Subject: Wall box to join four solar strings

We supply installers of small solar arrays. We need a combiner box: a wall-hung box that joins four strings into one fused, switched and surge-protected output. Each string gives up to 15 A at up to 500 V DC, and usually 9 to 10 A. We expect to sell 20,000 a year at a middle price.

Strings arrive from below on standard 4 mm PV plugs. The installer brings output plus, output minus and earth from below too, in cables 5 to 10 mm across. Our rules ask for one fuse in each string's plus line. It must be the 10 × 38 mm size that our people carry, changed without tools. One hand movement must cut both output lines. The surge protection must guard the array even when the output is off.

The box hangs outdoors on our brackets, whose ST4.8 tapping screws enter its back at 134 × 184 mm. It must keep out dust and water jets (IP65) and carry full current from −25 to 40 °C. With everything that sticks out, it may be 210 mm wide, 280 high and 125 deep. One person holds it up while fixing it, so 2 kg is the limit.

The door must open by hand, with no more than 50 N at any catch, and swing at least 120° out of the way. It must take a padlock with a 5 mm shackle. With the door open, a 12 mm test finger must not touch live metal.

Our works is a plastics moulder with a small press shop, and assembly is by hand on benches. We can't certify switches or surge protectors ourselves. We will also sell the enclosure with other equipment and other cable entries, and won't pay for a new large mould each time.

The designer's answer:

**What four strings ask of the box**

Four strings at 15 A make 60 A, or 30 kW at 500 V. If one string fails short, the other three can push 45 A back into its 4 mm² lead, so each plus line has its own fuse. The output needs a two-pole switch. The surge protector connects on the array side of that switch, so it works with the output off.

Heat is the hard load case. I estimate 25 W at full current: 10 in the fuses, 10 in the breaker and 5 in the leads. A sealed box can lose it only through its walls.

**One row, and what is left beside it**

Four fuse holders, a two-pole breaker and a two-pole surge protector take eight modules of 17.8 mm, 142.4 mm in all. On one rail they fit an inside width of about 149 mm.

Two short rails would make a narrower box. At the 280 mm height limit, though, the connectors below leave about 231 mm inside. The two rows take 76 and 89 mm and the connector nuts 18.5. Some 47 mm remains for three wiring spaces, too little to turn a 60 A link.

Eight connectors and three glands won't stand in one line either. They need 8 × 18.8 + 3 × 22 = 216 mm, and a box at the width limit has about 174 inside. So the plus connectors stand in front and the minus ones 26 mm behind, at 23.7 mm pitch, with the glands grouped at the right.

The device fronts lie within 3 mm of the parting between base and lid, so hands reach them freely. The base is 80 mm deep and the lid 30. The breaker handle passes about 13 mm under the lid.

**A plastic shell that one mould can serve**

The shell has about 0.145 m² of surface. In 1.2 mm steel it would weigh 1.4 kg, against 0.5 kg in 3 mm polycarbonate. Steel would put the box near 2.6 kg and would need earthing. I choose UV-stabilised, flame-retardant PC.

At 20,000 a year injection moulding suits it, with even walls and 1° draft. The entries are milled after moulding: eight holes of 12.3 mm and three of 16.3. Another entry layout then needs a new milling job and no new mould. The bracket screws enter four blind bosses, so no screw pierces the shell.

Equipment sits on a moulded plate with 3 mm square holes every 5 mm. It takes the rail, the cable tie and whatever other versions need.

**Keeping water out with a hand-closed lid**

Corner screws would seal well but need a tool. Instead, two pins hinge the lid on the left and two hooked latches draw it down on the right. A 1.8 mm tongue on the base sinks into a foam cord in the lid. Eight pads stop the lid where the cord is squeezed 35 %. Play at the latches leaves about 28 % there. Each latch has a 1 mm barb with a 45° flank, so a finger can pull it off the base's skirt. Matching tabs on base and lid take the padlock through a 5.5 mm hole.

**Changing a fuse beside live metal**

Open fuse clips fail the finger test. A drawer pulled straight out would need a window at least 38 mm long, and once out it would leave both clips open to a finger.

I use a drawer that swings on a 5 mm post and carries the fuse in a walled pocket. Its window is 31 × 14 mm. At 80° the drawer meets a stop and a springy finger holds it there. The pocket still stands in the window and leaves gaps of no more than about 11 mm.

The upper fuse cap leaves its clip outwards and the lower one endwise, so the two clips are flared in different directions. Both are 0.8 mm phosphor bronze. With an estimated 16 N a leg on the upper clip, the root sees 16 × 15 / 0.64 = 375 MPa.

The holders' bodies, covers and drawers are flame-retardant PA6. All rooms in the body open to one side, so the works are laid in and the cover is welded on. At 80,000 holders a year this should repay its tools.

**Joining 15 A four times**

On the plus side a tinned copper comb links the upper holder terminals. Its back carries 45 A in 13 × 1.5 mm, 2.3 A/mm². The last tooth's 5 mm end sees up to 6, so the heat run must measure it. The output link's blade lies flat on the last tooth, which is set back by the blade's 2 mm. Each terminal is a steel cage that rises when its M5 screw is turned. The screw stands on the clip's tail, so it never grinds on a conductor.

On the minus side a rail terminal would need more width than the 6 mm left beside the row. A drilled brass bar in its own housing snaps into the plate below the holders instead. Both 60 A links are 10 mm² silicone wire rated 75 A.

**What we buy**

The breaker (C63, 500 V DC), surge protector, fuses, PV connectors and glands are certified units. Our own fuse holders still need type tests. The screws, inserts, pins, ferrules and the link's lug are bought too. Copper leads are cut and crimped in house.

**Order on the bench**

1. Thread the cages on the clips, lay both terminals, the rail catch and the drawer with its fuse into each body, and weld the cover.
2. Screw the rail to the plate. Slide on protector, breaker and holders, then fit comb, links and taps.
3. Screw the plate into the base, and fit connectors and glands.
4. Slide the minus junction onto its five wire ends, tighten it, snap it down and cap it. Then connect the plus leads.
5. Fit gasket and latches to the lid and pin it on. Test polarity and insulation.

The wiring on the plate is thus done in the open.

**Check against the brief**

- **Size:** met with the breaker. It is 187 mm over hinge and padlock tab, 250 from top flange to connector tips, and 110 deep, against 210, 280 and 125.
- **Mass:** met by estimate at 1.8 kg with the breaker; the first boxes are to be weighed with the new switch.
- **Full current at 40 °C:** missed. 25 W over 0.145 m² at about 4.3 W/m²K is a 40 K rise, so 80 °C inside. The 15 A fuses and 63 A breaker have almost no margin for that, and the box must be derated until both are changed. Larger 10 × 38 fuses, within the panels' limit, and a two-pole DC switch without a thermal trip must be picked by their makers' ratings at 80 °C, or hotter where the sun adds to it, and proved in a heat run that counts the sun. A switch wider than the breaker needs a wider box, for which the limits leave 23 mm and 0.2 kg. At the usual 38 A the loss is 25 × (38/60)² = 10 W and the rise 16 K.
- **IP65 and −25 °C:** to be tested. The box is tight only once all three glands hold cables and all eight connectors are mated.
- **String faults, fuse size, switching, surge guard:** met, but for one check. A gPV fuse must open at 1.45 × 15 = 22 A, under the 45 A fault. One handle cuts both poles, rated 500 V DC. The protector is on the array side, but its protection level must still be checked against the panels' withstand. Drawers and plugs must not be opened under load, and the inputs stay live in daylight. A drawer opened under load would draw an arc, so each has OUTPUT OFF FIRST hot-stamped in red into its face, 0.3 mm deep.
- **Fuse change without tools:** met. Latches, drawer and fuse move by hand.
- **Test finger:** to be tested, with drawers shut, part open and fully open.
- **Catch force:** to be tested. I estimate 33 to 45 N to shut a latch, close to the limit. The opening pull over the barb must be worked out too. Above 50 N, a softer cord or lower barb is needed.
- **Door swing:** met. It passes 180° before the wall or the base stops it.
- **Padlock, brackets, plugs, cables:** met. The shackle hole is 5.5 mm, the bosses stand at 134 × 184 mm with holes 10.5 deep, and the glands take 4.5 to 10 mm.
- **Other versions from one mould:** met by milled entries and the gridded plate.
- **Price:** not costed; parts, tools and labour must be summed before release.

The clips are highly stressed and need hard-rolled strip. The lower clip's 4.5 mm legs still need their sum, and the grip of both after heat and repeated fuse changes needs a test.

One point is still missing from the model below, and it holds up its release: fuses and switch fit for the heat.

design.py (build123d, millimetres) builds the pieces and their assembly, and ends with product, the parts list, where each made piece names the folder of its shop programs. Its other words: bodies: what moves as one, the first standing still; joins: how the copies of a body hold; joints: a tree, each at 0 in the pose drawn; after: joints that move first; holds_by: the pair that keeps a setting, or hand, or load; stops: copies that meet at the end of a range; followers: pushed along until they touch; springs: their two ends; order: each copy with the way it comes from, and how far; show: about six seconds of the product at work; stands: false if it is held, hung or bolted down; mounted: what a wall, door or bench holds; comes_out: pulls right out; bends: pressed aside as the other moves; limbs: a latch, tab or flap that bends as part of its piece; yearly: how many are made in a year; spec: the ratings, loads, sizes and flows of such a product; turn: leaves its place by turning; tools: tool points with their payload; harnesses: wires and cables with their ends, holds and runs, cut to length. Part 1 of 2:

FILE: design.py
"""Four-string PV combiner box, 500 V DC, 4 x 15 A, IP65.

Box frame: x right, y up, z out of the wall, origin in the middle of the lid's seat.
Rail devices: u along the rail, v up, w out from the rail's face; their side profiles are drawn in (v, w).
"""
from math import radians, tan

from build123d import *


# Enclosure
WIDTH, HEIGHT, CORNER = 170, 220, 10
BASE_DEPTH, LID_DEPTH = 80, 30
WALL, DRAFT, LOW_DRAFT = 3, 1, 0.6
SEAL = (157, 207, 5.5)  # centre line of tongue, groove and gasket
TONGUE_W, TONGUE_H = 1.8, 2.3
GASKET_W, GASKET_H = 4.5, 4  # foam cord, drawn free; the tongue squeezes it 28 % by the latches and 35 % on the pads
GROOVE_W, GROOVE = 4, 4.9  # its walls grip the cord, depth
PAD_H, SKIRT, SKIRT_T, LID_FLANGE = 0.4, 8, 2.2, 7.5
TAB_X, TAB_R, TAB_T, PADLOCK = 87.5, 7.5, 3, 5.5
HINGES_Y, LATCHES_Y = (60.5, -60.5), (58.5, -58.5)
HINGE, LATCH = (-87.5, -4.2), (88, 6.5)  # pin axes (x, z)
KNUCKLE_L, LATCH_L, LUG, PLAY = 24, 26, 8, 0.2
HINGE_NOTCH, LEDGE = -81.5, 83
PIN_D, PIN_L, PIN_RIDGES = 3, 40, 3.2  # ISO 8742: the swaged ridges bite, their grooves are left out
PIN_WINDOWS = [(HINGE[0], s * (KNUCKLE_L / 2 + PLAY + LUG / 2)) for s in (1, -1)]
LID_OPEN, LID_STOP = 129, 212
LATCH_OPEN, LATCH_STOP = (12, 42), 90
LATCH_BARB = 1  # its holding flank leans 45 deg, so that a finger draws it off the skirt
PAD, SIDE_PADS, END_PADS = (1.6, 8), [(x, y) for x in (-82.5, 82.5) for y in (-96, 0, 96)], [(0, -107.5), (0, 107.5)]
WALL_BOSS, WALL_BOSSES = (10.5, 9), [(x, y) for x in (-67, 67) for y in (-92, 92)]

# Entries in the bottom wall (x, z)
STRINGS = range(4)
PLUS_AT = [(-61 + 23.7 * i, -22) for i in STRINGS]
MINUS_AT = [(x, -48) for x, _ in PLUS_AT]
GLANDS_AT = [(34, -20), (34, -51), (59, -35.5)]
PV_THREAD, PV_BODY, PV_TAIL, GLAND_THREAD, HOLE_PLAY = 12, 18.8, 18, 16, 0.3
WASHER = 1  # rubber 1.2 thick, drawn squeezed
PV_NUT_H, PV_TIP = 18.5, 36.6
PV_SHOULDER, CONTACT_TIP, PIN_TIP, CONTACT_COLLAR = 10, 31, 25.5, (4, 7)
GLAND_TAIL, GLAND_HEX, GLAND_NECK, GLAND_TIP = 8, 5.5, 15, 23.5
SLEEVE_D, SLEEVE_TOP = 13.2, 20  # open as sold: they seal on the installer's plus, minus and earth cables

# Grid plate and EN 60715 rail
PLATE, PLATE_T, PLATE_Z, PLATE_BITE = (132, 181), 3, -67.5, 15
GRID, GRID_COUNT, GRID_HOLE, GRID_DRAFT = 5, (26, 35), 3, 2
PLATE_SCREWS, RAIL_Y = [(0, 80), (0, -80)], 21.5
RAIL_ENDS, RAIL_W, RAIL_H, RAIL_T, RAIL_TROUGH, RAIL_BEND = (-73.5, 67.5), 35, 7.5, 1, 27, 0.8
RAIL_SLOT, RAIL_PITCH, RAIL_SLOTS = (15, 5.3), 25, 5
RAIL_SCREWS = [(-2 * RAIL_PITCH, RAIL_Y), (2 * RAIL_PITCH, RAIL_Y)]
RAIL_HALF = [((RAIL_TROUGH - RAIL_T) / 2, RAIL_T / 2 - RAIL_H), ((RAIL_TROUGH - RAIL_T) / 2, -RAIL_T / 2), (RAIL_W / 2, -RAIL_T / 2)]
RAIL_STOP_W, RAIL_STOP_X = 12, 69.3  # the row of devices stands between this tab and the left wall
RAIL_STOP = [(RAIL_ENDS[1] - 1, RAIL_HALF[0][1]), (RAIL_STOP_X, RAIL_HALF[0][1]), (RAIL_STOP_X, 3)]
INSERT = (5, 6)  # hole and length of an M4 heat-set insert
RIB, RIBS_X, RIBS_Y = 1.8, (-50, -20, 20, 50), (-87.5, -72.5, 72.5, 87.5)  # behind the plate
EJECTOR_D, EJECTORS = 3, [(x, y) for x in RIBS_X for y in (-88.4, 88.4)]

# Rail devices, DIN 43880
MODULE, NOSE, SHOULDER, HEEL, SCREW_HOLE = 17.8, 22.5, 44, -5, 7.2
RECESS, HOOK, LIP_SLOT = 17.65, 15.7, 1.2  # DIN foot
HOLDERS_X = [-65.1 + MODULE * i for i in STRINGS]
BREAKER_X = HOLDERS_X[-1] + 1.5 * MODULE
ARRESTER_X = BREAKER_X + 2 * MODULE
POLES = (-MODULE / 2, MODULE / 2)
HALF = MODULE / 2 - 0.05

# Fuse holder
HOLDER_END, HOLDER_FRONT, SKIN, TERMINAL_V = 38, 58, 1.3, 30.5
CARRIER_HALF, CARRIER_FACE, NOTCH = 6.8, (-14.2, 4), 3.2
PIVOT, HUB, POST, CARRIER_STOP = (-18.5, 38), 7.8, 5, 80  # the open fuse lies over 8 mm from both clips
INSIDE, SWEEP = HALF - SKIN, NOSE - SKIN - PIVOT[0]  # the carrier swings within this radius
FUSE_D, FUSE_L, FUSE_CAP, FUSE_AT = 10.3, 38, 10, (-4, 23)  # IEC 60269 size 10 x 38
FUSE_FOOT, FUSE_SEAT, POCKET_START, POCKET_R = FUSE_AT[0] - FUSE_L / 2, FUSE_D + 0.2, -15.5, 28.7
FINGER, FINGER_SLOT, NUB = (2.3, 5.3), 1.6, (3.6, 34.6)  # detent finger (v from, to); its nub's diameter and w
STOP_SEAT = (17, FUSE_AT[1] + CARRIER_HALF + POST / 2 - PIVOT[1])  # from the pivot to the stop post, on the open carrier
STOP_POST = tuple(Vector(PIVOT) + Vector(STOP_SEAT).rotate(Axis.Z, CARRIER_STOP))[:2]
HOLDER_POSTS = [PIVOT, STOP_POST, (TERMINAL_V + 0.5, 9.5), (-TERMINAL_V - 0.5, 9.5)]
SEAT, CLIP_FLOOR, RISER = 24, 8, 24.85  # w of the tail's back, against which the cage draws the conductor, and of the clips' bases
CLIP_T, CLIP_W, CLIP_BEND = 0.8, 6, 1.6
BUS_JAWS, STRING_JAWS = (8.4, 14.4), (18.3, 22.8)  # from the holder's middle toward the clip's own terminal
CLIP_TAIL = [(RISER, CLIP_FLOOR), (RISER, SEAT + CLIP_T / 2), (TERMINAL_V + 4.5, SEAT + CLIP_T / 2)]  # middle of the strip (v, w)
JAW_U, WING_H = (FUSE_D + CLIP_T) / 2, 4.6
CLIP_LEG = [(JAW_U, CLIP_FLOOR), (JAW_U, FUSE_AT[1] + 1.5), (JAW_U + 0.8, FUSE_AT[1] + 3.3)]  # (u, w): flared for the upper cap
CLIP_WING = [(JAW_U, STRING_JAWS[1]), (JAW_U, STRING_JAWS[0] - 0.7), (JAW_U + 1.2, STRING_JAWS[0] - 2.4)]  # (u, v): the lower cap enters endwise
CAGE_T, CAGE_L, CAGE_BEND = 2, 9.6, 1
CAGE_LOOP = [(3.4, 7), (-5.2, 7), (-5.2, -1), (5.2, -1), (5.2, 9.05), (-4.6, 9.05)]  # (u, w), from the face of its rising floor
SCREW_D, SCREW_PITCH, SCREW_L, SCREW_HEAD = 5, 0.8, 10, (9.5, 3.7)  # M5 at 2 N m
STRING_FERRULE = 2.6  # crimped square
CATCH_T, CATCH_W, CATCH_TRAVEL, CATCH_LUG = 2.3, 10, 2.5, 2
SPRING_D, SPRING_WIRE, SPRING_W = 3, 0.4, 0.4
SPRING_ENDS = (SKIN - HOLDER_END, -RECESS - SKIN - CATCH_LUG)
DOT = 0.54  # pitch of the squares that make up the warning on each carrier
WARNING = """\
XXX X X XXX XXX X X XXX
X X X X  X  X X X X  X
X X X X  X  XXX X X  X
X X X X  X  X   X X  X
XXX XXX  X  X   XXX  X


      XXX XXX XXX
      X X X   X
      X X XX  XX
      X X X   X
      XXX X   X


  XXX XXX XXX XXX XXX
  X    X  X X X    X
  XX   X  XXX XXX  X
  X    X  XX    X  X
  X   XXX X X XXX  X
""".splitlines()

# Comb bus: pins 5 x 1.5 x 13 at 17.8
COMB_T, TOOTH, COMB_TIP, COMB_BACK, COMB_SKIN, COMB_CORNER = 1.5, (5, 13), 26.5, 13, 1.2, 0.8
COMB_ROOT, TEETH = COMB_TIP + TOOTH[1], [MODULE * (i - 1.5) for i in STRINGS]
FEED_NECK = (8.6, TERMINAL_V + 5.2)  # width and start: the last tooth carries 45 A, at 3.5 A/mm2
BLADE, LUG_D, LUG_END = (6, 2), 8, 50  # the plus link's lug, whose blade lies flat on the last tooth
LUG_W = COMB_SKIN + 0.1 + LUG_D / 2
COMB_LINE = [(TEETH[0] - TOOTH[0] / 2, 0), (TEETH[3] - 10.5, 0), (TEETH[3] - 7.5, -BLADE[1]), (TEETH[3] + FEED_NECK[0] / 2, -BLADE[1])]  # (u, w)

# Breaker and surge arrester
BREAKER_END, BREAKER_FRONT, HANDLE, HANDLE_THROW, DRUM = 40, 60, (-9, 56), 60, (16, 9.7)
BREAKER_SCREWS = [(u, v) for v in (33, -33) for u in POLES]
BREAKER_WINDOW, BREAKER_WINDOWS = (4.8, 2.4), [(u - 4, 10) for u in POLES]
ARRESTER_END, ARRESTER_FRONT, ARRESTER_WINDOW, ARRESTER_WINDOW_V = 44.5, 63, (12.6, 4.5), 16
ARRESTER_SCREWS = [(POLES[0], 33), (POLES[1], 33), (POLES[1], -35)]
BAY, MOUTH_W, UNIT_SCREW_D, UNIT_SCREW_W = 18, 17, 5, 38.5
COLLAR_H = 9

# Negative junction, drawn about the axis of its wires
JUNCTION_AT, JUNCTION_TILT = (-25.5, -37, -56), -7
ON_PLATE = Pos(JUNCTION_AT[:2]) * Rot(0, 0, JUNCTION_TILT)
BAR, BAR_FLOOR, JUNCTION_WALL, JUNCTION_TOP = (31, 10, 15), -5, 1.4, 11  # 8 mm of creepage from the bar to the cap's edge
TUB = (BAR[0] + 0.4 + 2 * JUNCTION_WALL, BAR[1] + 0.4 + 2 * JUNCTION_WALL)
WAYS = (-12.4, -6.4, 6.4, 12.4)
WAY_SCREW, OUTLET_SCREW, SET_SCREW_L = 4, 5, 8
WAY_TIP, OUTLET_TIP = 0.8, 1.8  # the screws stand on uninsulated ferrules, which lie on the unbroken floors of their holes
BAR_HOLES = [(x, 4.6, WAY_SCREW, 0.7, WAY_TIP) for x in WAYS] + [(0, 6, OUTLET_SCREW, 0.8, OUTLET_TIP)]  # x, wire hole, thread, pitch, tip
WAY_BORE, OUTLET_BORE, SLEEVE_END, EAR_HOLE = 4.6, 7, 9.5, (8.3, 9.8)
EARS = [(-8.4, 11, 3), (-0.4, -13, 2.7), (*EAR_HOLE, 2.8)]  # x, y, radius
LEG_X, LEG, LEG_SLOT, FEET_X = 11.5, (1.2, 6), (2.6, 6.6), (-15, 15)  # two barbed legs snap into the plate
LEG_SLOTS = [(s * (LEG_X + 0.1 - LEG_SLOT[0] / 2), 0) for s in (1, -1)]
BARB, CAP_SKIRT, CAP_WINDOW = (0.5, 4), 4.6, 2.2

BOX = Pos(0, 0, 140) * Rot(90, 0, 0)
CUT = Mode.SUBTRACT


def rect(w, h, r=0, at=((0, 0),)):
    with BuildSketch() as s, Locations(*at):
        RectangleRounded(w, h, r) if r else Rectangle(w, h)
    return s.sketch


def span(x0, x1, y0, y1, r=0):
    """A rectangle between two x and two y."""
    return rect(abs(x1 - x0), abs(y1 - y0), r, [((x0 + x1) / 2, (y0 + y1) / 2)])


def disc(d, at=((0, 0),)):
    with BuildSketch() as s, Locations(*at):
        Circle(d / 2)
    return s.sketch


def poly(*points, plus=None):
    with BuildSketch() as s:
        Polygon(*points, align=None)
        if plus:
            add(plus)
    return s.sketch


def hexagon(flats):
    with BuildSketch() as s:
        RegularPolygon(flats / 2, 6, major_radius=False)
        fillet(s.vertices(), 2)
    return s.sketch


def mirrored(half):
    return [(-a, b) for a, b in reversed(half)] + half


def strip(points, t, radius):
    """Section of a bent strip, from its middle line and its inner bend radius."""
    with BuildSketch() as s:
        with BuildLine():
            FilletPolyline(*points, radius=radius + t / 2)
        trace(line_width=t)
    return s.sketch


def seal_line(out):
    """The outline that runs so far outside the middle of the seal."""
    return rect(SEAL[0] + 2 * out, SEAL[1] + 2 * out, SEAL[2] + out)


def pull(sketch, start, end, draft=0, mode=Mode.ADD, plane=Plane.XY):
    """Extrudes a sketch from start to end along the plane's normal, narrowing by the draft."""
    with BuildPart() as prism:
        for face in sketch.faces():
            extrude(face if face.normal_at().Z > 0 else -face, abs(end - start), taper=draft)
    solid = prism.part if end > start else prism.part.mirror(Plane.XY)
    add(plane.offset(start).location * solid, mode=mode)


def pull_both(sketch, half, plane=Plane.XY):
    for end in (half, -half):
        pull(sketch, 0, end, LOW_DRAFT, plane=plane)


def ring(outer, inner, start, end):
    with BuildPart() as p:
        pull(disc(outer), start, end)
        pull(disc(inner), start, end, mode=CUT)
    return p.part


def lock_tab():
    with BuildSketch() as s:
        add(poly((WIDTH / 2 - 2, -13), (WIDTH / 2 - 0.2, -13), (TAB_X - 1, -8.6), (TAB_X + 1, -7.2), (TAB_X + 1, 7.2),
                 (TAB_X - 1, 8.6), (WIDTH / 2 - 0.2, 13), (WIDTH / 2 - 2, 13), plus=disc(2 * TAB_R, [(TAB_X, 0)])))
        add(disc(PADLOCK, [(TAB_X + 0.5, 0)]), mode=CUT)
    return s.sketch


def flange(inset=0, hinge_notches=False):
    """Outline of the flange, set back at the latches."""
    with BuildSketch() as s:
        RectangleRounded(WIDTH - 2 * inset, HEIGHT - 2 * inset, CORNER - inset)
        add(rect(20, LATCH_L + 2 * (PLAY + inset), at=[(LEDGE - inset + 10, y) for y in LATCHES_Y]), mode=CUT)
        if hinge_notches:
            add(rect(20, KNUCKLE_L + 2 * PLAY, at=[(HINGE_NOTCH - 10, y) for y in HINGES_Y]), mode=CUT)
    return s.sketch


def hinge_lugs():
    """A pair of round-nosed lugs that flare into the flange."""
    r, reach = -PAD_H - HINGE[1], KNUCKLE_L / 2 + PLAY + LUG
    with BuildPart() as p:
        pull(span(HINGE[0], SKIRT_T - WIDTH / 2, -SKIRT, -PAD_H), -reach - 6, reach + 6, plane=Plane.XZ)
        pull(disc(2 * r, [HINGE]), -reach - 6, reach + 6, plane=Plane.XZ)
        pull(rect(20, 20, 6, [(-WIDTH / 2 - 9.7, s * (reach + 10)) for s in (1, -1)]), -SKIRT, 0, DRAFT, CUT)
        pull(rect(30, KNUCKLE_L + 2 * PLAY + 0.3, at=[(HINGE[0], 0)]), -SKIRT, 0, DRAFT, CUT)
        pull(rect(3.6, 3.2, at=PIN_WINDOWS), 0, HINGE[1] - 2, DRAFT, CUT)
    return p.part


def bottom_wall(x=0, z=0):
    """On the outer face of the drafted bottom wall, z pointing out of the box."""
    return Pos(x, -SEAL[1] / 2 - (z + PAD_H) * tan(radians(DRAFT)), z) * Rot(90 + DRAFT, 0, 0)


def make_base(entries=True):
    floor, plate_back = WALL - BASE_DEPTH, PLATE_Z - PLATE_T
    with BuildPart() as p:
        pull(flange(hinge_notches=True), -PAD_H, -SKIRT, DRAFT)
        pull(flange(SKIRT_T), -SKIRT, -PAD_H - TAB_T, DRAFT, CUT)  # hollow behind the flange
        pull(seal_line(0), -PAD_H, -BASE_DEPTH, DRAFT)
        fillet(p.edges().group_by(Axis.Z)[0], 3.5)
        pull(seal_line(TONGUE_W / 2), -PAD_H, TONGUE_H)
        pull(seal_line(-TONGUE_W / 2), -PAD_H, TONGUE_H, mode=CUT)
        pull(seal_line(-WALL), -PAD_H, floor, DRAFT, CUT)
        fillet(p.edges().filter_by_position(Axis.Z, floor - 0.1, floor + 0.1), 1)
        pull(rect(*PAD, at=SIDE_PADS), -PAD_H, 0)  # pads that stop the lid
        pull(rect(*PAD[::-1], at=END_PADS), -PAD_H, 0)
        pull(lock_tab(), -PAD_H, -PAD_H - TAB_T)
        with Locations(*[(0, y) for y in HINGES_Y]):
            add(hinge_lugs())
        pull(disc(PIN_D + PLAY, [HINGE]), -HEIGHT / 2, HEIGHT / 2, mode=CUT, plane=Plane.XZ)
        pull(disc(WALL_BOSS[0], WALL_BOSSES), floor, floor + WALL_BOSS[1], DRAFT)
        pull(disc(4.2, WALL_BOSSES), -BASE_DEPTH, floor + 7.5, LOW_DRAFT, CUT)  # blind, for the ST4.8 screws of the installer's wall brackets
        pull(disc(2 * INSERT[0], PLATE_SCREWS), floor, plate_back, DRAFT)
        pull(disc(INSERT[0], PLATE_SCREWS), plate_back, floor - 0.5, mode=CUT)
        if entries:
            for places, thread in ((PLUS_AT + MINUS_AT, PV_THREAD), (GLANDS_AT, GLAND_THREAD)):
                with Locations(*[bottom_wall(*at) for at in places]):
                    Cylinder((thread + HOLE_PLAY) / 2, 2 * WALL + 1, mode=CUT)
    return p.part


def make_lid():
    (hx, hz), (lx, lz) = HINGE, LATCH
    lugs = [y + s * (LATCH_L / 2 + PLAY + LUG / 2) for y in LATCHES_Y for s in (1, -1)]
    with BuildPart() as p:
        pull(flange(), 0, LID_FLANGE, DRAFT)
        pull(seal_line(WALL - 3.5), 0, LID_DEPTH, DRAFT)
        fillet(p.edges().group_by(Axis.Z)[-1], 3.5)
        pull(lock_tab(), 0, TAB_T)
        pull(seal_line(GROOVE_W / 2), 0, GROOVE, DRAFT, CUT)
        pull(seal_line(-GROOVE_W / 2), GROOVE, 0, DRAFT)
        pull(seal_line(-3.5), 0, LID_DEPTH - WALL, DRAFT, CUT)
        fillet(p.edges().filter_by_position(Axis.Z, LID_DEPTH - WALL - 0.1, LID_DEPTH - WALL + 0.1), 1)
        pull(rect(10, LUG, 0.6, [(lx - 1, y) for y in lugs]), 0, lz + 5, DRAFT)
        pull(rect(5.6, 2.8, at=[(lx - 0.5, y) for y in lugs]), lz + 5, 2.5, DRAFT, CUT)  # cored
        knuckle = poly((hx, hz), (hx + 4.3, hz), (-83, 0.5), (-WIDTH / 2 + 0.3, 4), (hx - 2, hz + 3.4), plus=disc(8.6, [HINGE]))
        for y in HINGES_Y:
            pull(knuckle, y - KNUCKLE_L / 2, y + KNUCKLE_L / 2, plane=Plane.XZ)
        pull(disc(PIN_D, [HINGE]), -HEIGHT / 2, HEIGHT / 2, mode=CUT, plane=Plane.XZ)
        pull(disc(PIN_D + PLAY, [LATCH]), -HEIGHT / 2, HEIGHT / 2, mode=CUT, plane=Plane.XZ)
    return p.part


def make_gasket():
    with BuildPart() as p:
        pull(seal_line(GASKET_W / 2), GROOVE - GASKET_H, GROOVE)
        pull(seal_line(-GASKET_W / 2), 0, GROOVE, mode=CUT)
    return p.part


def make_latch():
    """Drawn about its pin: heel, nose, arm, finger lip, and a hook that draws the lid down and snaps behind the base's skirt."""
    ledge, grip, back = LEDGE - LATCH[0], -SKIRT - LATCH[1], 3.6
    tip, crest = ledge - SKIRT_T, grip + LATCH_BARB
    with BuildPart() as p:
        with BuildSketch() as side:
            with BuildLine():
                outer = FilletPolyline((1, 5.5), (back, 5.5), (back, -5), (1.5, grip - 5), (-0.8, grip - 5), (-0.8, grip - 2.6), (tip - 1, grip - 2.6),
                                       radius=(1.2, 20, 0.8, 0.8, 1))  # lip and barb
                barb = Polyline(outer @ 1, (tip - 2.2, grip - 0.5), (tip - 2.2, crest - 0.3), (tip - 1.5, crest), (tip - LATCH_BARB, crest), (tip, grip))
                inner = FilletPolyline(barb @ 1, (-0.5, grip), (1, -4.5), (ledge, -4.5), radius=1.5)
                Polyline(inner @ 1, (ledge, -2.5), (-3, -1), (1, 0), outer @ 0)
            make_face()
            Circle(3.4)
        pull_both(side.sketch, LATCH_L / 2)
        for end in (LATCH_L / 2, -LATCH_L / 2):  # tightest in the middle, on the pin's ridges
            pull(disc(PIN_D + LATCH_L * tan(radians(LOW_DRAFT))), end, 0, LOW_DRAFT, CUT)
    return p.part


def make_pin():
    with BuildPart() as p:
        Cylinder(PIN_D / 2, PIN_L)
        chamfer(p.edges().filter_by(GeomType.CIRCLE), 0.3)
        with PolarLocations(PIN_RIDGES / 2 - 0.3, 3, 30):
            Cylinder(0.3, PIN_L / 3)
    return p.part


def grid_holes():
    keep_off = [(WALL_BOSSES, PLATE_BITE + 3.2), (PLATE_SCREWS + RAIL_SCREWS, 6.4), ([point(ON_PLATE, x, 0, 0)[:2] for x, _ in LEG_SLOTS], 6)]
    places = [place.position for place in GridLocations(GRID, GRID, *GRID_COUNT).local_locations]
    return [(h.X, h.Y) for h in places if all((h - Vector(c)).length > r for centres, r in keep_off for c in centres)]


def pierced(slab, holes):
    """A slab less many drafted holes, each as deep as it is thick."""
    outer, *inner = [solid.faces().sort_by(Axis.Z) for solid in (slab, *holes)]
    back_and_front = [Face(outer[end].wire(), [faces[end].wire() for faces in inner]) for end in (0, -1)]
    return Solid(Shell(back_and_front + [wall for faces in (outer, *inner) for wall in faces[1:-1]]))


def make_plate():
    with BuildSketch() as outline:
        Rectangle(*PLATE)
        add(disc(2 * PLATE_BITE, WALL_BOSSES), mode=CUT)
        fillet(outline.vertices(), 2)
    with BuildPart() as slab:
        pull(outline.sketch, -PLATE_T, 0, GRID_DRAFT)
    with BuildPart() as square:
        pull(rect(GRID_HOLE, GRID_HOLE), 0, -PLATE_T, GRID_DRAFT)
    with BuildPart() as fixings:
        pull(disc(4.6, PLATE_SCREWS + RAIL_SCREWS), 0, -PLATE_T, GRID_DRAFT)
        pull(ON_PLATE * rect(*LEG_SLOT, at=LEG_SLOTS), 0, -PLATE_T, GRID_DRAFT)
    floor = WALL - BASE_DEPTH - PLATE_Z
    with BuildPart() as p:
        pull(rect(RIB, 2 * RIBS_Y[-1], at=[(x, 0) for x in RIBS_X]), -PLATE_T, floor, DRAFT)
        pull(rect(2 * RIBS_X[-1] + 3, RIB, at=[(0, y) for y in RIBS_Y]), -PLATE_T, floor, DRAFT)
        pull(disc(2 * INSERT[0], RAIL_SCREWS), -PLATE_T, floor, DRAFT)
        pull(disc(INSERT[0], RAIL_SCREWS), -PLATE_T, floor, mode=CUT)
        pull(disc(EJECTOR_D, EJECTORS), 0, 0.2)  # ejector pads
        add(pierced(slab.part, fixings.solids() + [Pos(at) * square.part for at in grid_holes()]), clean=False)
    return p.part


def make_rail():
    with BuildPart() as p:
        pull(strip(mirrored(RAIL_HALF), RAIL_T, RAIL_BEND), *RAIL_ENDS, plane=Plane.YZ)
        pull(strip(RAIL_STOP, RAIL_T, RAIL_BEND), -RAIL_STOP_W / 2, RAIL_STOP_W / 2, plane=Plane.XZ)
        with BuildSketch(), GridLocations(RAIL_PITCH, 0, RAIL_SLOTS, 1):
            SlotOverall(*RAIL_SLOT)
        extrude(amount=-RAIL_H, mode=CUT)
    return p.part


def make_pan_screw(d, length, head_d, head_h):
    with BuildPart() as p:
        pull(disc(head_d), 0, head_h)
        fillet(p.edges().sort_by(Axis.Z)[-1], 0.55 * head_h)
        pull(disc(d), 0, -length)
        for size in ((d, 1), (1, d)):
            pull(rect(*size), head_h, head_h - 2, 8, CUT)
    return p.part


def make_set_screw(d):
    with BuildPart() as p:
        pull(disc(d), 0, -SET_SCREW_L)
        with BuildSketch():
            RegularPolygon(d / 4, 6, major_radius=False)
        extrude(amount=-2, mode=CUT)
    return p.part


def device_profile(end, front, lower_hook=True):
    """Side of a modular device: shoulders, nose and DIN foot."""
    hook = [(RECESS, 0), (RECESS, -LIP_SLOT), (HOOK, -LIP_SLOT), (HOOK, -3), (RECESS, HEEL)]
    side = [(end, HEEL), (end, SHOULDER), (NOSE, SHOULDER), (NOSE, front)]
    lower = (hook if lower_hook else [(RECESS, 0), (RECESS, HEEL)]) + side
    return poly(*hook, *side, *[(-v, w) for v, w in reversed(lower)])


def holder_profile():
    with BuildSketch() as s:
        add(device_profile(HOLDER_END, HOLDER_FRONT, False))
        add(span(CARRIER_FACE[1] - NOTCH, CARRIER_FACE[1], HOLDER_FRONT - SKIN, HOLDER_FRONT), mode=CUT)
    return s.sketch


def holder_openings():
    """(v from, v to, w from, w to, half width) of what the cover's pads close from the side."""
    near, far, window = TERMINAL_V - 5, TERMINAL_V + 5, (HOLDER_FRONT - SKIN, HOLDER_FRONT, CARRIER_HALF + PLAY)
    return [(CARRIER_FACE[0] - 0.3, CARRIER_FACE[1] - NOTCH, *window), (CARRIER_FACE[1], 16.5, *window),
            (-HOLDER_END, -RECESS, HEEL + SKIN, 0.1 - LIP_SLOT, CATCH_W / 2 + PLAY),  # guides the catch
            *[(s * near, s * far, SEAT - 7.4, SEAT + 9, 6.45) for s in (1, -1)],  # the cages rise and fall here
            *[(s * (near - SKIN), s * near, CLIP_FLOOR - CLIP_T / 2, SEAT + 6.5, CLIP_W / 2 + PLAY) for s in (1, -1)],  # clips' tails
            (far, HOLDER_END, SEAT - COMB_T - BLADE[1] - PLAY, SEAT + PLAY, FEED_NECK[0] / 2 + PLAY),  # comb's mouth, too low for a finger
            (-HOLDER_END, -far, SEAT - 4.2, SEAT + 1.6, 2.9)]  # lead's mouth, too narrow for a finger


def make_holder_body():
    def room(sketch, half=INSIDE):
        with BuildSketch() as mouth:
            offset(sketch, (INSIDE + half) * tan(radians(LOW_DRAFT)), kind=Kind.INTERSECTION)
        pull(mouth.sketch, INSIDE, -half, LOW_DRAFT, CUT)

    inner, ceiling, floor, wall = HOLDER_END - SKIN, SHOULDER - SKIN, CLIP_FLOOR - CLIP_T / 2, TERMINAL_V - 5 - SKIN
    nose, front, rib, head = NOSE - SKIN, HOLDER_FRONT - SKIN, BUS_JAWS[1] + PLAY, SEAT + CLIP_T + SCREW_L + SCREW_HEAD[1] + PLAY
    with BuildSketch() as chamber:  # its curved wall keeps the fuse in the pocket, 39 from the carrier's foot
        add(span(rib, nose + 1, floor, PIVOT[1]))
        add(disc(2 * SWEEP, [PIVOT]), mode=Mode.INTERSECT)
        add(poly((-wall, floor), (rib, floor), (rib, PIVOT[1]), (nose, PIVOT[1]), (nose, front), (-nose, front), (-nose, ceiling), (-wall, ceiling)))
        add(span(PLAY - STRING_JAWS[0], BUS_JAWS[0] - PLAY, floor, floor + 2), mode=CUT)  # the clips stand against this step
    with BuildSketch() as duct:
        add(span(rib + SKIN, wall, floor, ceiling))
        add(disc(2 * (SWEEP + SKIN), [PIVOT]), mode=CUT)
    with BuildPart() as p:
        pull(holder_profile(), INSIDE, -HALF, LOW_DRAFT)
        room(chamber.sketch)
        room(duct.sketch)
        room(span(rib - 1, rib + 2, floor, floor + 1.5))  # the upper clip's tail passes here
        room(span(-RECESS, RECESS, SKIN, floor - SKIN))
        for v0, v1, w0, w1, half in holder_openings():
            room(span(v0, v1, w0, w1), half)
        for s in (1, -1):
            for w0, w1 in ((SEAT + 8, head), (head + SKIN, ceiling)):  # the web between them keeps the screw down
                room(span(s * (TERMINAL_V - 5), s * (TERMINAL_V + 5), w0, w1))
            room(span(s * (RECESS - 1), s * wall, 3.5, floor - SKIN))
            room(span(s * (wall + 2 * SKIN), s * inner, 3.5, SEAT - 7.4 - SKIN))
            room(span(s * (RECESS + SKIN), s * inner, HEEL + SKIN, 2.2))
        pull(disc(SCREW_HOLE, [(TERMINAL_V, 0), (-TERMINAL_V, 0)]), -SHOULDER - 1, 1 - head, mode=CUT, plane=Plane.XZ)
        pull(disc(POST + 2 * INSIDE * tan(radians(LOW_DRAFT)), HOLDER_POSTS), -INSIDE, INSIDE, LOW_DRAFT)
        pull(disc(2.6, HOLDER_POSTS), INSIDE, 0, LOW_DRAFT, CUT)
        pull(disc(2.6, HOLDER_POSTS), -HALF, -SKIN, LOW_DRAFT, CUT)
    return p.part


def make_holder_cover():
    """Welded on at the side"""
    with BuildPart() as p:
        pull(holder_profile(), INSIDE, HALF)
        for v0, v1, w0, w1, half in holder_openings():
            pull(span(v0, v1, w0, w1), INSIDE, half, LOW_DRAFT)
        pull(disc(2.45, HOLDER_POSTS), INSIDE, INSIDE - 2.5)
    return p.part


def make_carrier():
    """A drawer that keeps the fuse in a walled pocket and fills the window until both caps have left their clips."""
    (lower, upper), front, axis = CARRIER_FACE, HOLDER_FRONT, FUSE_AT[1]
    back, top, spine, rim = axis - CARRIER_HALF, axis + CARRIER_HALF, FINGER[1] + FINGER_SLOT, 1.5
    with BuildSketch() as pocket:
        add(span(POCKET_START, NOSE, back, top))
        add(disc(2 * POCKET_R, [PIVOT]), mode=Mode.INTERSECT)  # swings past the upper clip
    with BuildSketch() as hood:
        add(span(spine, NOSE, top - 2.8, front + 1))
        add(disc(2 * SWEEP - 0.6, [PIVOT]), mode=Mode.INTERSECT)
    with BuildSketch() as recess:
        add(span(spine + rim, NOSE, top + 0.5, front - 0.5))
        add(disc(2 * (SWEEP - rim) - 0.6, [PIVOT]), mode=Mode.INTERSECT)
    with BuildSketch() as side:
        add(span(lower, spine + rim, front - 1.2, front + 1.8))
        add(disc(2 * (FINGER[0] - PIVOT[0]), [PIVOT]), mode=CUT)  # the face swings round the nose
        add(span(*FINGER, NUB[1] - NUB[0] / 2, front))  # its nub snaps past the stop post and holds the carrier open
        add(disc(NUB[0], [(FINGER[0], NUB[1])]))
        add([pocket.sketch, hood.sketch, span(FUSE_FOOT, spine + rim, top - 2.8, top)])
        add([disc(HUB, [PIVOT]), span(PIVOT[0] - 1.5, PIVOT[0] + 1.5, top, PIVOT[1])])
    with BuildPart() as p:
        pull_both(side.sketch, CARRIER_HALF)
        pull_both(poly((upper, front), (16, front), (21, front + 1.5), (21, front + 3), (upper, front + 2.4)), HALF - 0.15)  # handle
        pull_both(span(FUSE_FOOT - 1.2, FUSE_FOOT + FUSE_L - FUSE_CAP, back, top), CLIP_W / 2 - PLAY)  # stirrup, between the jaws
        for s in (1, -1):
            pull(recess.sketch, s * CARRIER_HALF, s * rim / 2, LOW_DRAFT, CUT)
            pull(disc(POST + 0.35, [PIVOT]), s * CARRIER_HALF, 0, LOW_DRAFT, CUT)
        add(fuse_seat(), mode=CUT)
        dots = [((column - 11) * DOT, (lower + upper) / 2 + (9 - row) * DOT)
                for row, line in enumerate(WARNING) for column, mark in enumerate(line) if mark == "X"]
        pull(rect(DOT + 0.06, DOT + 0.06, at=dots), front + 1.5, front + 2, mode=CUT, plane=Plane.ZX)  # hot-stamped in red after moulding
    return p.part


def fuse_seat(length=50):
    with BuildPart() as p, Locations(Plane((FUSE_FOOT, FUSE_AT[1], 0), z_dir=(1, 0, 0))):
        Cone(FUSE_SEAT / 2, FUSE_SEAT / 2 + length * tan(radians(LOW_DRAFT)), length, align=None)
    return p.part


def make_fuse():
    with BuildPart() as p:
        Cylinder(FUSE_D / 2 - 0.2, FUSE_L)
        for s in (1, -1):
            pull(disc(FUSE_D), s * FUSE_L / 2, s * (FUSE_L / 2 - FUSE_CAP))
        fillet(p.edges().group_by(Axis.Z)[0] + p.edges().group_by(Axis.Z)[-1], 0.8)
    return p.part


def clip_tail(jaws):
    pull(strip([(jaws[0], CLIP_FLOOR), *CLIP_TAIL], CLIP_T, CLIP_BEND), -CLIP_W / 2, CLIP_W / 2, plane=Plane.YZ)


def make_clip():
    with BuildPart() as p:
        clip_tail(BUS_JAWS)
        pull(strip(mirrored(CLIP_LEG), CLIP_T, CLIP_BEND), -BUS_JAWS[0], -BUS_JAWS[1], plane=Plane.XZ)
    return p.part


def make_lower_clip():
    top = FUSE_AT[1] + WING_H / 2
    with BuildPart() as p:
        pull(strip(CLIP_WING, CLIP_T, CLIP_BEND), top - WING_H, top)
        mirror(about=Plane.YZ)
        pull(strip(mirrored([CLIP_LEG[0], (JAW_U, top)]), CLIP_T, CLIP_BEND), -STRING_JAWS[0], -STRING_JAWS[1], plane=Plane.XZ)
        clip_tail(STRING_JAWS)
    return p.part


def make_cage():
    """The screw stands on the clip's tail and draws the cage's floor up against the conductor."""
    with BuildPart() as p:
        pull(strip(CAGE_LOOP, CAGE_T, CAGE_BEND), -CAGE_L / 2, CAGE_L / 2, plane=Plane.XZ)
        pull(disc(SCREW_D), 1, SHOULDER, mode=CUT)  # M5 through both laps
    return p.part


def make_catch():
    top, back, (heel, seat) = -LIP_SLOT, -LIP_SLOT - CATCH_T, SPRING_ENDS
    end = -HOLDER_END - 3.5
    with BuildPart() as p:
        pull(poly((end, back), (-HOOK - 2.4, back), (-HOOK, top - 0.6), (-HOOK, top), (end, top)), -CATCH_W / 2, CATCH_W / 2, plane=Plane.YZ)
        pull(span(-3.2, 3.2, heel + CATCH_TRAVEL, seat + CATCH_LUG), top, top + 3)
        pull(span(-1.7, 1.7, heel, seat), top, top + 3, mode=CUT)  # spring pocket
        pull(span(-3, 3, end + 1.5, end + 3.3), back, top, mode=CUT)  # for a screwdriver
    return p.part


def make_spring():
    return ring(SPRING_D, SPRING_D - 2 * SPRING_WIRE, 0, SPRING_ENDS[1] - SPRING_ENDS[0])


def comb_outline():
    """Corners of the comb, seen from the front."""
    half, (neck, shoulder), corners = TOOTH[0] / 2, FEED_NECK, []
    for u in TEETH:
        side = [(half, COMB_ROOT)] if u < TEETH[3] else [(half, shoulder), (neck / 2, shoulder), (neck / 2, COMB_ROOT)]
        corners += [(u + du, v) for du, v in mirrored([(half, COMB_TIP), *side])]
    return corners[1:-1] + [(corners[end][0], COMB_ROOT + COMB_BACK) for end in (-1, 0)]


def make_comb():
    """Drawn about its middle plane; the last tooth is set back by the thickness of the lug's blade."""
    with BuildPart() as p:
        with BuildSketch() as s:
            Polygon(*comb_outline(), align=None)
            fillet(s.vertices(), COMB_CORNER)
        extrude(amount=5, both=True)
        pull(strip(COMB_LINE, COMB_T, COMB_T), 0, -COMB_ROOT - COMB_BACK, mode=Mode.INTERSECT, plane=Plane.XZ)
    return p.part


def make_comb_cover():
    (left, _), *step, (right, set_back) = COMB_LINE
    section = strip([(left - COMB_SKIN, 0), *step, (right + COMB_SKIN, set_back)], COMB_T + 2 * COMB_SKIN, COMB_T - COMB_SKIN)
    with BuildPart() as p:
        pull(section, COMB_SKIN - COMB_ROOT, -COMB_ROOT - COMB_BACK - COMB_SKIN, plane=Plane.XZ)
        pull(span(TEETH[3] - LUG_D / 2, TEETH[3] + LUG_D / 2, 0, COMB_ROOT + 3.5), set_back, 5, mode=CUT)  # the lug's neck fills this relief
        add(make_comb(), mode=CUT)
    return p.part


def make_lug():
    """Drawn on the back of its blade; the insulated neck and barrel are set off to the front."""
    neck = [(HOLDER_END + PLAY, 0), (COMB_ROOT + 3.2, 0), (COMB_ROOT + 3.2, LUG_W + 2), (HOLDER_END + PLAY, BLADE[1] + 1)]
    with BuildPart() as p:
        pull(span(-BLADE[0] / 2, BLADE[0] / 2, COMB_TIP, COMB_ROOT, 1), 0, BLADE[1])
        pull(poly(*neck), PLAY - LUG_D / 2, LUG_D / 2 - PLAY, plane=Plane.YZ)
        pull(disc(LUG_D, [(0, LUG_W)]), -COMB_ROOT - 1.5, -LUG_END, plane=Plane.XZ)
        pull(disc(LUG_D - 1.2, [(0, LUG_W)]), 3 - LUG_END, -LUG_END, mode=CUT, plane=Plane.XZ)
    return p.part


def make_bar():
    with BuildPart() as p:
        pull(rect(*BAR[:2]), BAR_FLOOR, BAR_FLOOR + BAR[2])
        for x, bore, screw, _, _ in BAR_HOLES:
            pull(disc(bore, [(x, 0)]), -BAR[1], BAR[1], mode=CUT, plane=Plane.XZ)
            pull(disc(screw, [(x, 0)]), 0, BAR[2], mode=CUT)
    return p.part


def make_junction_body():
    bottom, plate, side = BAR_FLOOR - JUNCTION_WALL, PLATE_Z - JUNCTION_AT[2], TUB[1] / 2 - 1
    catch = plate - PLATE_T - PLAY
    leg = [(-LEG[0], BAR_FLOOR), (0, BAR_FLOOR), (0, catch), (BARB[0], catch), (BARB[0], catch - 0.5), (-0.4, catch - 2.5), (-LEG[0], catch - 2.5)]
    with BuildPart() as p:
        for end in (JUNCTION_TOP, bottom):
            pull(rect(*TUB, 1.5), 0, end, DRAFT)
        pull(disc(WAY_BORE + 2, [(x, 0) for x in WAYS]), side, SLEEVE_END, plane=Plane.XZ)
        pull(disc(OUTLET_BORE + 1.8), -side, -SLEEVE_END, plane=Plane.XZ)
        for x, y, r in EARS:
            pull(span(x - r, x + r, 0, y), -1.6, 0)
            pull(disc(2 * r, [(x, y)]), -1.6, 0)
        pull(disc(2.8, [EAR_HOLE]), -2, 0, mode=CUT)
        for s, x in zip((-1, 1), FEET_X):
            pull_both(poly(*[(s * (LEG_X + dx), z) for dx, z in leg]), LEG[1] / 2, Plane.XZ)
            pull_both(span(x - 0.7, x + 0.7, BAR_FLOOR, plate), side, Plane.XZ)
        pull(rect(TUB[0] - 2 * JUNCTION_WALL + 0.1, TUB[1] - 2 * JUNCTION_WALL + 0.1), JUNCTION_TOP, BAR_FLOOR, LOW_DRAFT, CUT)
        pull(disc(WAY_BORE, [(x, 0) for x in WAYS]), 0, SLEEVE_END, mode=CUT, plane=Plane.XZ)
        pull(disc(OUTLET_BORE), 0, -SLEEVE_END, mode=CUT, plane=Plane.XZ)
        for s in (1, -1):
            x = TUB[0] / 2
            pull(poly((s * (x - 0.5), 0), (s * (x + BARB[0]), 0), (s * (x + BARB[0]), 0.5), (s * (x - 0.5), 2.5)), -BARB[1] / 2, BARB[1] / 2, plane=Plane.XZ)
    return p.part


def make_junction_cap():
    inner, wall, rim = (TUB[0] + 0.2, TUB[1] + 0.2), 1.1, -2
    with BuildPart() as hollow:
        pull(rect(*inner), rim, JUNCTION_TOP + 3, LOW_DRAFT)
        fillet(hollow.edges().group_by(Axis.Z)[-1].filter_by(Axis.X), 3.9)
    with BuildPart() as p:
        pull(rect(inner[0] + 2 * wall, inner[1] + 2 * wall), rim, JUNCTION_TOP + 3 + wall, LOW_DRAFT)
        fillet(p.edges().group_by(Axis.Z)[-1].filter_by(Axis.X), 3.9 + wall)
        add(hollow.part, mode=CUT)
        pull(rect(TUB[0] + 6, 8, at=[(0, 8), (0, -8)]), rim, CAP_SKIRT, DRAFT, CUT)  # leaves a springy leg at each end
        pull(rect(TUB[0] + 6, BARB[1] + 2 * PLAY), 0, CAP_WINDOW, mode=CUT)  # windows for the barbs
    return p.part


def unit_terminals(screws, end):
    """Screw wells and cable mouths of a bought rail device."""
    pull(disc(SCREW_HOLE, screws), UNIT_SCREW_W, SHOULDER, mode=CUT)
    pull(disc(UNIT_SCREW_D, screws), MOUTH_W, UNIT_SCREW_W, mode=CUT)
    for u, v in screws:
        pull(rect(8.4, 28, at=[(u, end if v > 0 else -end)]), MOUTH_W - 4.2, MOUTH_W + 4.2, mode=CUT)


def make_breaker():
    half = MODULE - 0.05
    with BuildPart() as p:
        pull(device_profile(BREAKER_END, BREAKER_FRONT), -half, half, plane=Plane.YZ)  # its lower hook is a sprung catch
        pull(disc(DRUM[0], [HANDLE]), -half, half, plane=Plane.YZ)
        for u in POLES:
            pull(disc(DRUM[0] + 0.4, [HANDLE]), u - DRUM[1] / 2 - PLAY, u + DRUM[1] / 2 + PLAY, mode=CUT, plane=Plane.YZ)
        pull(disc(3.2, [HANDLE]), 1 - half, half - 1, mode=CUT, plane=Plane.YZ)
        unit_terminals(BREAKER_SCREWS, BREAKER_END)
        pull(rect(*BREAKER_WINDOW, at=BREAKER_WINDOWS), BREAKER_FRONT - 1.5, BREAKER_FRONT, mode=CUT)
        for s in (1, -1):
            pull(span(-0.15, 0.15, s * NOSE, s * BREAKER_END), SHOULDER - 0.3, SHOULDER, mode=CUT)  # seam between the poles
    return p.part


def make_handle():
    """Drawn about its axle, pointing straight out."""
    with BuildPart() as p:
        pull(disc(3), -16.5, 16.5, plane=Plane.YZ)
        for u in POLES:
            pull(poly((-3, 0), (3, 0), (2, 13), (-2, 13), plus=disc(DRUM[0])), u - DRUM[1] / 2, u + DRUM[1] / 2, plane=Plane.YZ)
        pull(disc(0.8, [(4, 6.9), (5.7, 5.6)]), -17, 17, mode=CUT, plane=Plane.YZ)  # flutes across the drums
        pull(span(-2.8, 2.8, 12, 17, 1), -17, 17, plane=Plane.YZ)
        pull(poly((-12, 16), (12, 16), (9, 18.2), (-9, 18.2)), -1.8, 1.8, plane=Plane.XZ)
    return p.part


def make_flag(size):
    with BuildPart() as p:
        pull(rect(*size), -1.5, -0.5)
    return p.part


def make_arrester_base():
    half = MODULE - 0.05
    with BuildPart() as p:
        pull(device_profile(ARRESTER_END, BAY), -half, half, plane=Plane.YZ)  # its lower hook is a sprung catch
        for s in (1, -1):  # the shoulders slope off at their ends
            slope = poly((s * (ARRESTER_END - 3), SHOULDER), (s * ARRESTER_END, SHOULDER), (s * ARRESTER_END, SHOULDER - 1))
            pull(slope, -half, half, mode=CUT, plane=Plane.YZ)
        unit_terminals(ARRESTER_SCREWS, ARRESTER_END)
        pull(disc(11.5, ARRESTER_SCREWS), SHOULDER - 1, SHOULDER, mode=CUT)
        pull(rect(7.5, 8, 1, [(u, v * 1.12) for u, v in ARRESTER_SCREWS]), SHOULDER - 1, SHOULDER, mode=CUT)
        pull(poly((-1.2, ARRESTER_END - 3), (1.2, ARRESTER_END - 3), (0, ARRESTER_END - 0.5)), SHOULDER - 1.5, SHOULDER, mode=CUT)
    return p.part


def make_arrester_module():
    with BuildPart() as p:
        pull(rect(2 * HALF, 2 * NOSE, 0.8), BAY, ARRESTER_FRONT)
        chamfer(p.edges().group_by(Axis.Z)[-1], 0.4)
        pull(rect(*ARRESTER_WINDOW, at=[(0, ARRESTER_WINDOW_V)]), ARRESTER_FRONT - 1.5, ARRESTER_FRONT, mode=CUT)
    return p.part


def make_twin_ferrule():
    """The collar stands on z = 0, the crimped tube below it."""
    with BuildPart() as p:
        pull(rect(9.4, 12.4, 4.4), 0, COLLAR_H)
        pull(rect(8.6, 11.6, 4), 2, COLLAR_H, mode=CUT)
        pull(rect(6, 8.4, 2), 0, -13)  # crimped about 6 square, drawn filling the breaker's clamp
    return p.part


def connector_stem(body_end):
    """M12 stem, flange and body of a PV panel connector; the wall's outer face is z = 0."""
    pull(disc(PV_THREAD), -PV_TAIL, body_end)
    pull(disc(PV_BODY), WASHER, 5)
    pull(disc(6), -PV_TAIL, body_end, mode=CUT)
    pull(disc(7.4), *CONTACT_COLLAR, mode=CUT)  # the contact's collar clicks in here


def make_plus_connector():
    """PV male: sleeve 12, mouth 9.7 x 5, bore 8.1 x 23."""
    tip = PV_TIP
    with BuildPart() as p:
        pull(span(-8.9, 8.9, 2, 22.8, 2), -3.6, 3.6, plane=Plane.XZ)
        pull(span(-8.9, 8.9, tip - 8, tip, 1.5), -3.6, 3.6, plane=Plane.XZ)
        pull(rect(2.8, 3, at=[(x, y) for x in (-6, 6) for y in (-2.5, 2.5)]), 10.5, 21.3, mode=CUT)
        pull(rect(2, 4.4, at=[(-7, 0), (7, 0)]), tip - 8, tip, mode=CUT)  # for the mate's latch arms
        connector_stem(tip)
        pull(disc(8.1), tip - 23, tip, mode=CUT)
        pull(disc(9.7), tip - 5, tip, mode=CUT)
    return p.part


def make_minus_connector():
    """PV female: barrel 8 x 22.5, step 9.2 x 4.5, two latch arms."""
    shoulder = PV_SHOULDER
    with BuildPart() as p:
        pull(rect(17.8, 12.4, 5), 5, shoulder)
        connector_stem(shoulder)
        pull(disc(8), shoulder, shoulder + 22.5)
        pull(disc(9.2), shoulder, shoulder + 4.5)
        add(ring(10, 7.8, shoulder + 1.5, shoulder + 3), mode=CUT)
        pull(disc(5.4), shoulder, CONTACT_TIP, mode=CUT)
        pull(disc(4.4), shoulder, shoulder + 22.5, mode=CUT)
        arm = [(6.2, 0), (7.8, 0), (7.8, 8.2), (8.8, 8.2), (7.2, 13), (6.2, 13)]
        for s in (1, -1):
            pull(poly(*[(s * x, shoulder + z) for x, z in arm]), -1.9, 1.9, plane=Plane.XZ)
    return p.part


def make_contact(socket):
    with BuildPart() as p:
        pull(disc(6), 1 - PV_TAIL, PV_SHOULDER)
        pull(disc(7.4), *CONTACT_COLLAR)
        pull(disc(5.4 if socket else 4), PV_SHOULDER, CONTACT_TIP if socket else PIN_TIP)
        pull(disc(4.4), -PV_TAIL, 1, mode=CUT)  # crimp barrel
        if socket:
            pull(disc(4), 14, CONTACT_TIP, mode=CUT)
    return p.part


def make_o_ring():
    with BuildPart() as p, Locations((0, 0, PV_SHOULDER + 2.25)):
        Torus(4.45, 0.55)
    return p.part


def make_connector_nut():
    with BuildPart() as p:
        pull(disc(18.4), 0, PV_NUT_H)
        fillet(p.edges().sort_by(Axis.Z)[-1], 2.5)
        with BuildSketch(Plane.XY.offset(2.5)):
            for start in (45, 105, 225, 285):  # four flutes on each side of a plain rib
                with PolarLocations(9.2, 4, start, 30, endpoint=True):
                    Rectangle(1.2, 0.8)
            with PolarLocations(9.2, 2):
                Rectangle(1.2, 8)
        extrude(amount=PV_NUT_H, mode=CUT)
        pull(disc(PV_THREAD), 0, PV_NUT_H - 2, mode=CUT)
        pull(disc(6.5), 0, PV_NUT_H, mode=CUT)
    return p.part


def make_gland():
    with BuildPart() as p:
        pull(disc(GLAND_THREAD), -GLAND_TAIL, GLAND_NECK)  # M16 x 1.5
        pull(hexagon(19), WASHER, GLAND_HEX)
        pull(disc(10.8), -GLAND_TAIL, GLAND_NECK, mode=CUT)
        pull(disc(SLEEVE_D), GLAND_HEX, GLAND_NECK, mode=CUT)
    return p.part


def make_dome_nut():
    with BuildPart() as p:
        pull(disc(18.4), GLAND_HEX + 1, GLAND_TIP)
        fillet(p.edges().sort_by(Axis.Z)[-1], 3.8)
        pull(hexagon(19), GLAND_HEX + 1, GLAND_NECK - 1)
        for d, top in ((GLAND_THREAD, GLAND_NECK + 0.5), (SLEEVE_D, SLEEVE_TOP), (10.4, GLAND_TIP)):
            pull(disc(d), 0, top, mode=CUT)
    return p.part


def make_locknut():
    with BuildPart() as p:
        pull(hexagon(22), -WALL, -WALL - 5)
        chamfer(p.edges().group_by(Axis.Z)[0], 0.6)
        pull(disc(GLAND_THREAD), -WALL, -WALL - 5, mode=CUT)
    return p.part


def on_rail(x, u=0, v=0, w=0):
    return BOX * Pos(x + u, RAIL_Y + v, PLATE_Z + RAIL_H + w)


def point(frame, *at):
    return [round(c, 3) for c in (frame * Pos(*at)).position]


def way(frame, *along):
    return [round(c, 4) for c in (frame * Pos(*along)).position - frame.position]


SIDE = Plane.YZ.location
LID = BOX * Pos(HINGE[0], 0, HINGE[1]) * Rot(0, -LID_OPEN, 0) * Pos(-HINGE[0], 0, -HINGE[1])
LATCHES = [LID * Pos(LATCH[0], y, LATCH[1]) * Rot(90, 0, 0) * Rot(0, 0, a) for y, a in zip(LATCHES_Y, LATCH_OPEN)]
HINGES = [BOX * Pos(HINGE[0], y, HINGE[1]) * Rot(90, 0, 0) for y in HINGES_Y]
HOLDERS = [on_rail(x) for x in HOLDERS_X]
ENDS = [h * Rot(0, 0, a) for h in HOLDERS for a in (0, 180)]  # upper and lower end of each holder
# What each cage draws against its tail: a comb tooth above (with the link's blade in the last holder), a string's ferrule below
CLAMPED = [t for i in STRINGS for t in (COMB_T + (BLADE[1] if i == 3 else 0), STRING_FERRULE)]
COMB, LINK_LUG = on_rail(sum(HOLDERS_X) / len(HOLDERS_X), w=SEAT - COMB_T / 2), on_rail(HOLDERS_X[3], w=SEAT - BLADE[1])
BREAKER, ARRESTER = on_rail(BREAKER_X), on_rail(ARRESTER_X)
FERRULES = [BREAKER * Pos(u, BREAKER_END, MOUTH_W) * Rot(-90, 0, 0) for u in POLES]
JUNCTION = BOX * Pos(JUNCTION_AT) * Rot(0, 0, JUNCTION_TILT)
PLUSES, MINUSES, GLANDS = ([BOX * bottom_wall(*at) for at in places] for places in (PLUS_AT, MINUS_AT, GLANDS_AT))

if __name__ == "__main__":
    def copies(piece, places, shift=Location()):
        return [place * shift * piece for place in places]

    unit_screw = make_pan_screw(UNIT_SCREW_D, UNIT_SCREW_W - MOUTH_W - 4.2, 6.9, 3.5)
    assembly = Compound(children=[
        BOX * make_base(),  # Base-1
        LID * make_lid(),  # Lid-1
        LID * make_gasket(),  # Gasket-1
        *copies(make_latch(), LATCHES),  # Latch
        *copies(make_pin(), HINGES + LATCHES),  # Pin
        BOX * Pos(0, 0, PLATE_Z) * make_plate(),  # Grid plate-1
        on_rail(0) * make_rail(),  # Rail-1
        *copies(ring(INSERT[0], 4, 0, -INSERT[1]), [BOX * Pos(x, y, PLATE_Z - PLATE_T) for x, y in PLATE_SCREWS + RAIL_SCREWS]),  # Insert
        *copies(make_pan_screw(4, 8, 8, 3.1), [BOX * Pos(x, y, PLATE_Z) for x, y in PLATE_SCREWS]),  # Plate screw
        *copies(make_pan_screw(4, 10, 8, 3.1), [BOX * Pos(x, y, PLATE_Z + RAIL_T) for x, y in RAIL_SCREWS]),  # Rail screw
        *copies(make_holder_body(), HOLDERS, SIDE),  # Holder body
        *copies(make_holder_cover(), HOLDERS, SIDE),  # Holder cover
        *copies(make_carrier(), HOLDERS, SIDE),  # Fuse carrier
        *copies(make_fuse(), HOLDERS, Pos(0, *FUSE_AT) * Rot(90, 0, 0)),  # Fuse
        *copies(make_clip(), ENDS[::2]),  # Fuse clip
        *copies(make_lower_clip(), ENDS[1::2]),  # Lower fuse clip
        *copies(make_cage(), [end * Pos(0, TERMINAL_V, SEAT - t) for end, t in zip(ENDS, CLAMPED)]),  # Terminal cage
        *copies(make_pan_screw(SCREW_D, SCREW_L, *SCREW_HEAD), ENDS, Pos(0, TERMINAL_V, SEAT + CLIP_T + SCREW_L)),  # Terminal screw
        *copies(make_catch(), HOLDERS),  # Rail catch
        *copies(make_spring(), HOLDERS, Pos(0, SPRING_ENDS[0], SPRING_W) * Rot(-90, 0, 0)),  # Catch spring
        COMB * make_comb(),  # Comb busbar-1
        COMB * make_comb_cover(),  # Comb cover-1
        LINK_LUG * make_lug(),  # Link lug-1
        JUNCTION * make_junction_body(),  # Junction body-1
        JUNCTION * make_junction_cap(),  # Junction cap-1
        JUNCTION * make_bar(),  # Junction bar-1
        *copies(make_set_screw(WAY_SCREW), [JUNCTION * Pos(x, 0, WAY_TIP + SET_SCREW_L) for x in WAYS]),  # String screw
        JUNCTION * Pos(0, 0, OUTLET_TIP + SET_SCREW_L) * make_set_screw(OUTLET_SCREW),  # Outlet screw-1
        BREAKER * make_breaker(),  # Breaker-1
        BREAKER * Pos(0, *HANDLE) * Rot(HANDLE_THROW / 2, 0, 0) * make_handle(),  # Breaker handle-1
        *copies(make_flag(BREAKER_WINDOW), [BREAKER * Pos(u, v, BREAKER_FRONT) for u, v in BREAKER_WINDOWS]),  # Breaker flag
        *copies(unit_screw, [BREAKER * Pos(u, v, UNIT_SCREW_W) for u, v in BREAKER_SCREWS]),  # Breaker screw
        ARRESTER * make_arrester_base(),  # Arrester base-1
        *copies(make_arrester_module(), [ARRESTER * Pos(u, 0) for u in POLES]),  # Arrester module
        *copies(make_flag(ARRESTER_WINDOW), [ARRESTER * Pos(u, ARRESTER_WINDOW_V, ARRESTER_FRONT) for u in POLES]),  # Arrester flag
        *copies(unit_screw, [ARRESTER * Pos(u, v, UNIT_SCREW_W) for u, v in ARRESTER_SCREWS]),  # Arrester screw
        FERRULES[0] * make_twin_ferrule(),  # Red ferrule-1
        FERRULES[1] * make_twin_ferrule(),  # Black ferrule-1
        *copies(make_plus_connector(), PLUSES),  # Plus connector
        *copies(make_contact(False), PLUSES),  # Plus contact
        *copies(make_minus_connector(), MINUSES),  # Minus connector
        *copies(make_contact(True), MINUSES),  # Minus contact
        *copies(make_o_ring(), MINUSES),  # Nose seal
        *copies(ring(18, PV_THREAD, 0, WASHER), PLUSES + MINUSES),  # Connector washer
        *copies(make_connector_nut(), PLUSES + MINUSES, Pos(0, 0, -WALL) * Rot(180, 0, 0)),  # Connector nut
        *copies(make_gland(), GLANDS),  # Gland
        *copies(ring(19, GLAND_THREAD, 0, WASHER), GLANDS),  # Gland washer
        *copies(ring(SLEEVE_D, 10, GLAND_HEX, SLEEVE_TOP), GLANDS),  # Gland sleeve
        *copies(make_dome_nut(), GLANDS, Rot(0, 0, 30)),  # Dome nut
        *copies(make_locknut(), GLANDS),  # Locknut
    ])


def each(piece, count):
    return [f"{piece}-{i + 1}" for i in range(count)]


def made(name, material, finish, **more):
    return {name: {"folder": name.lower().replace(" ", "_"), "material": material, "finish": finish, **more}}
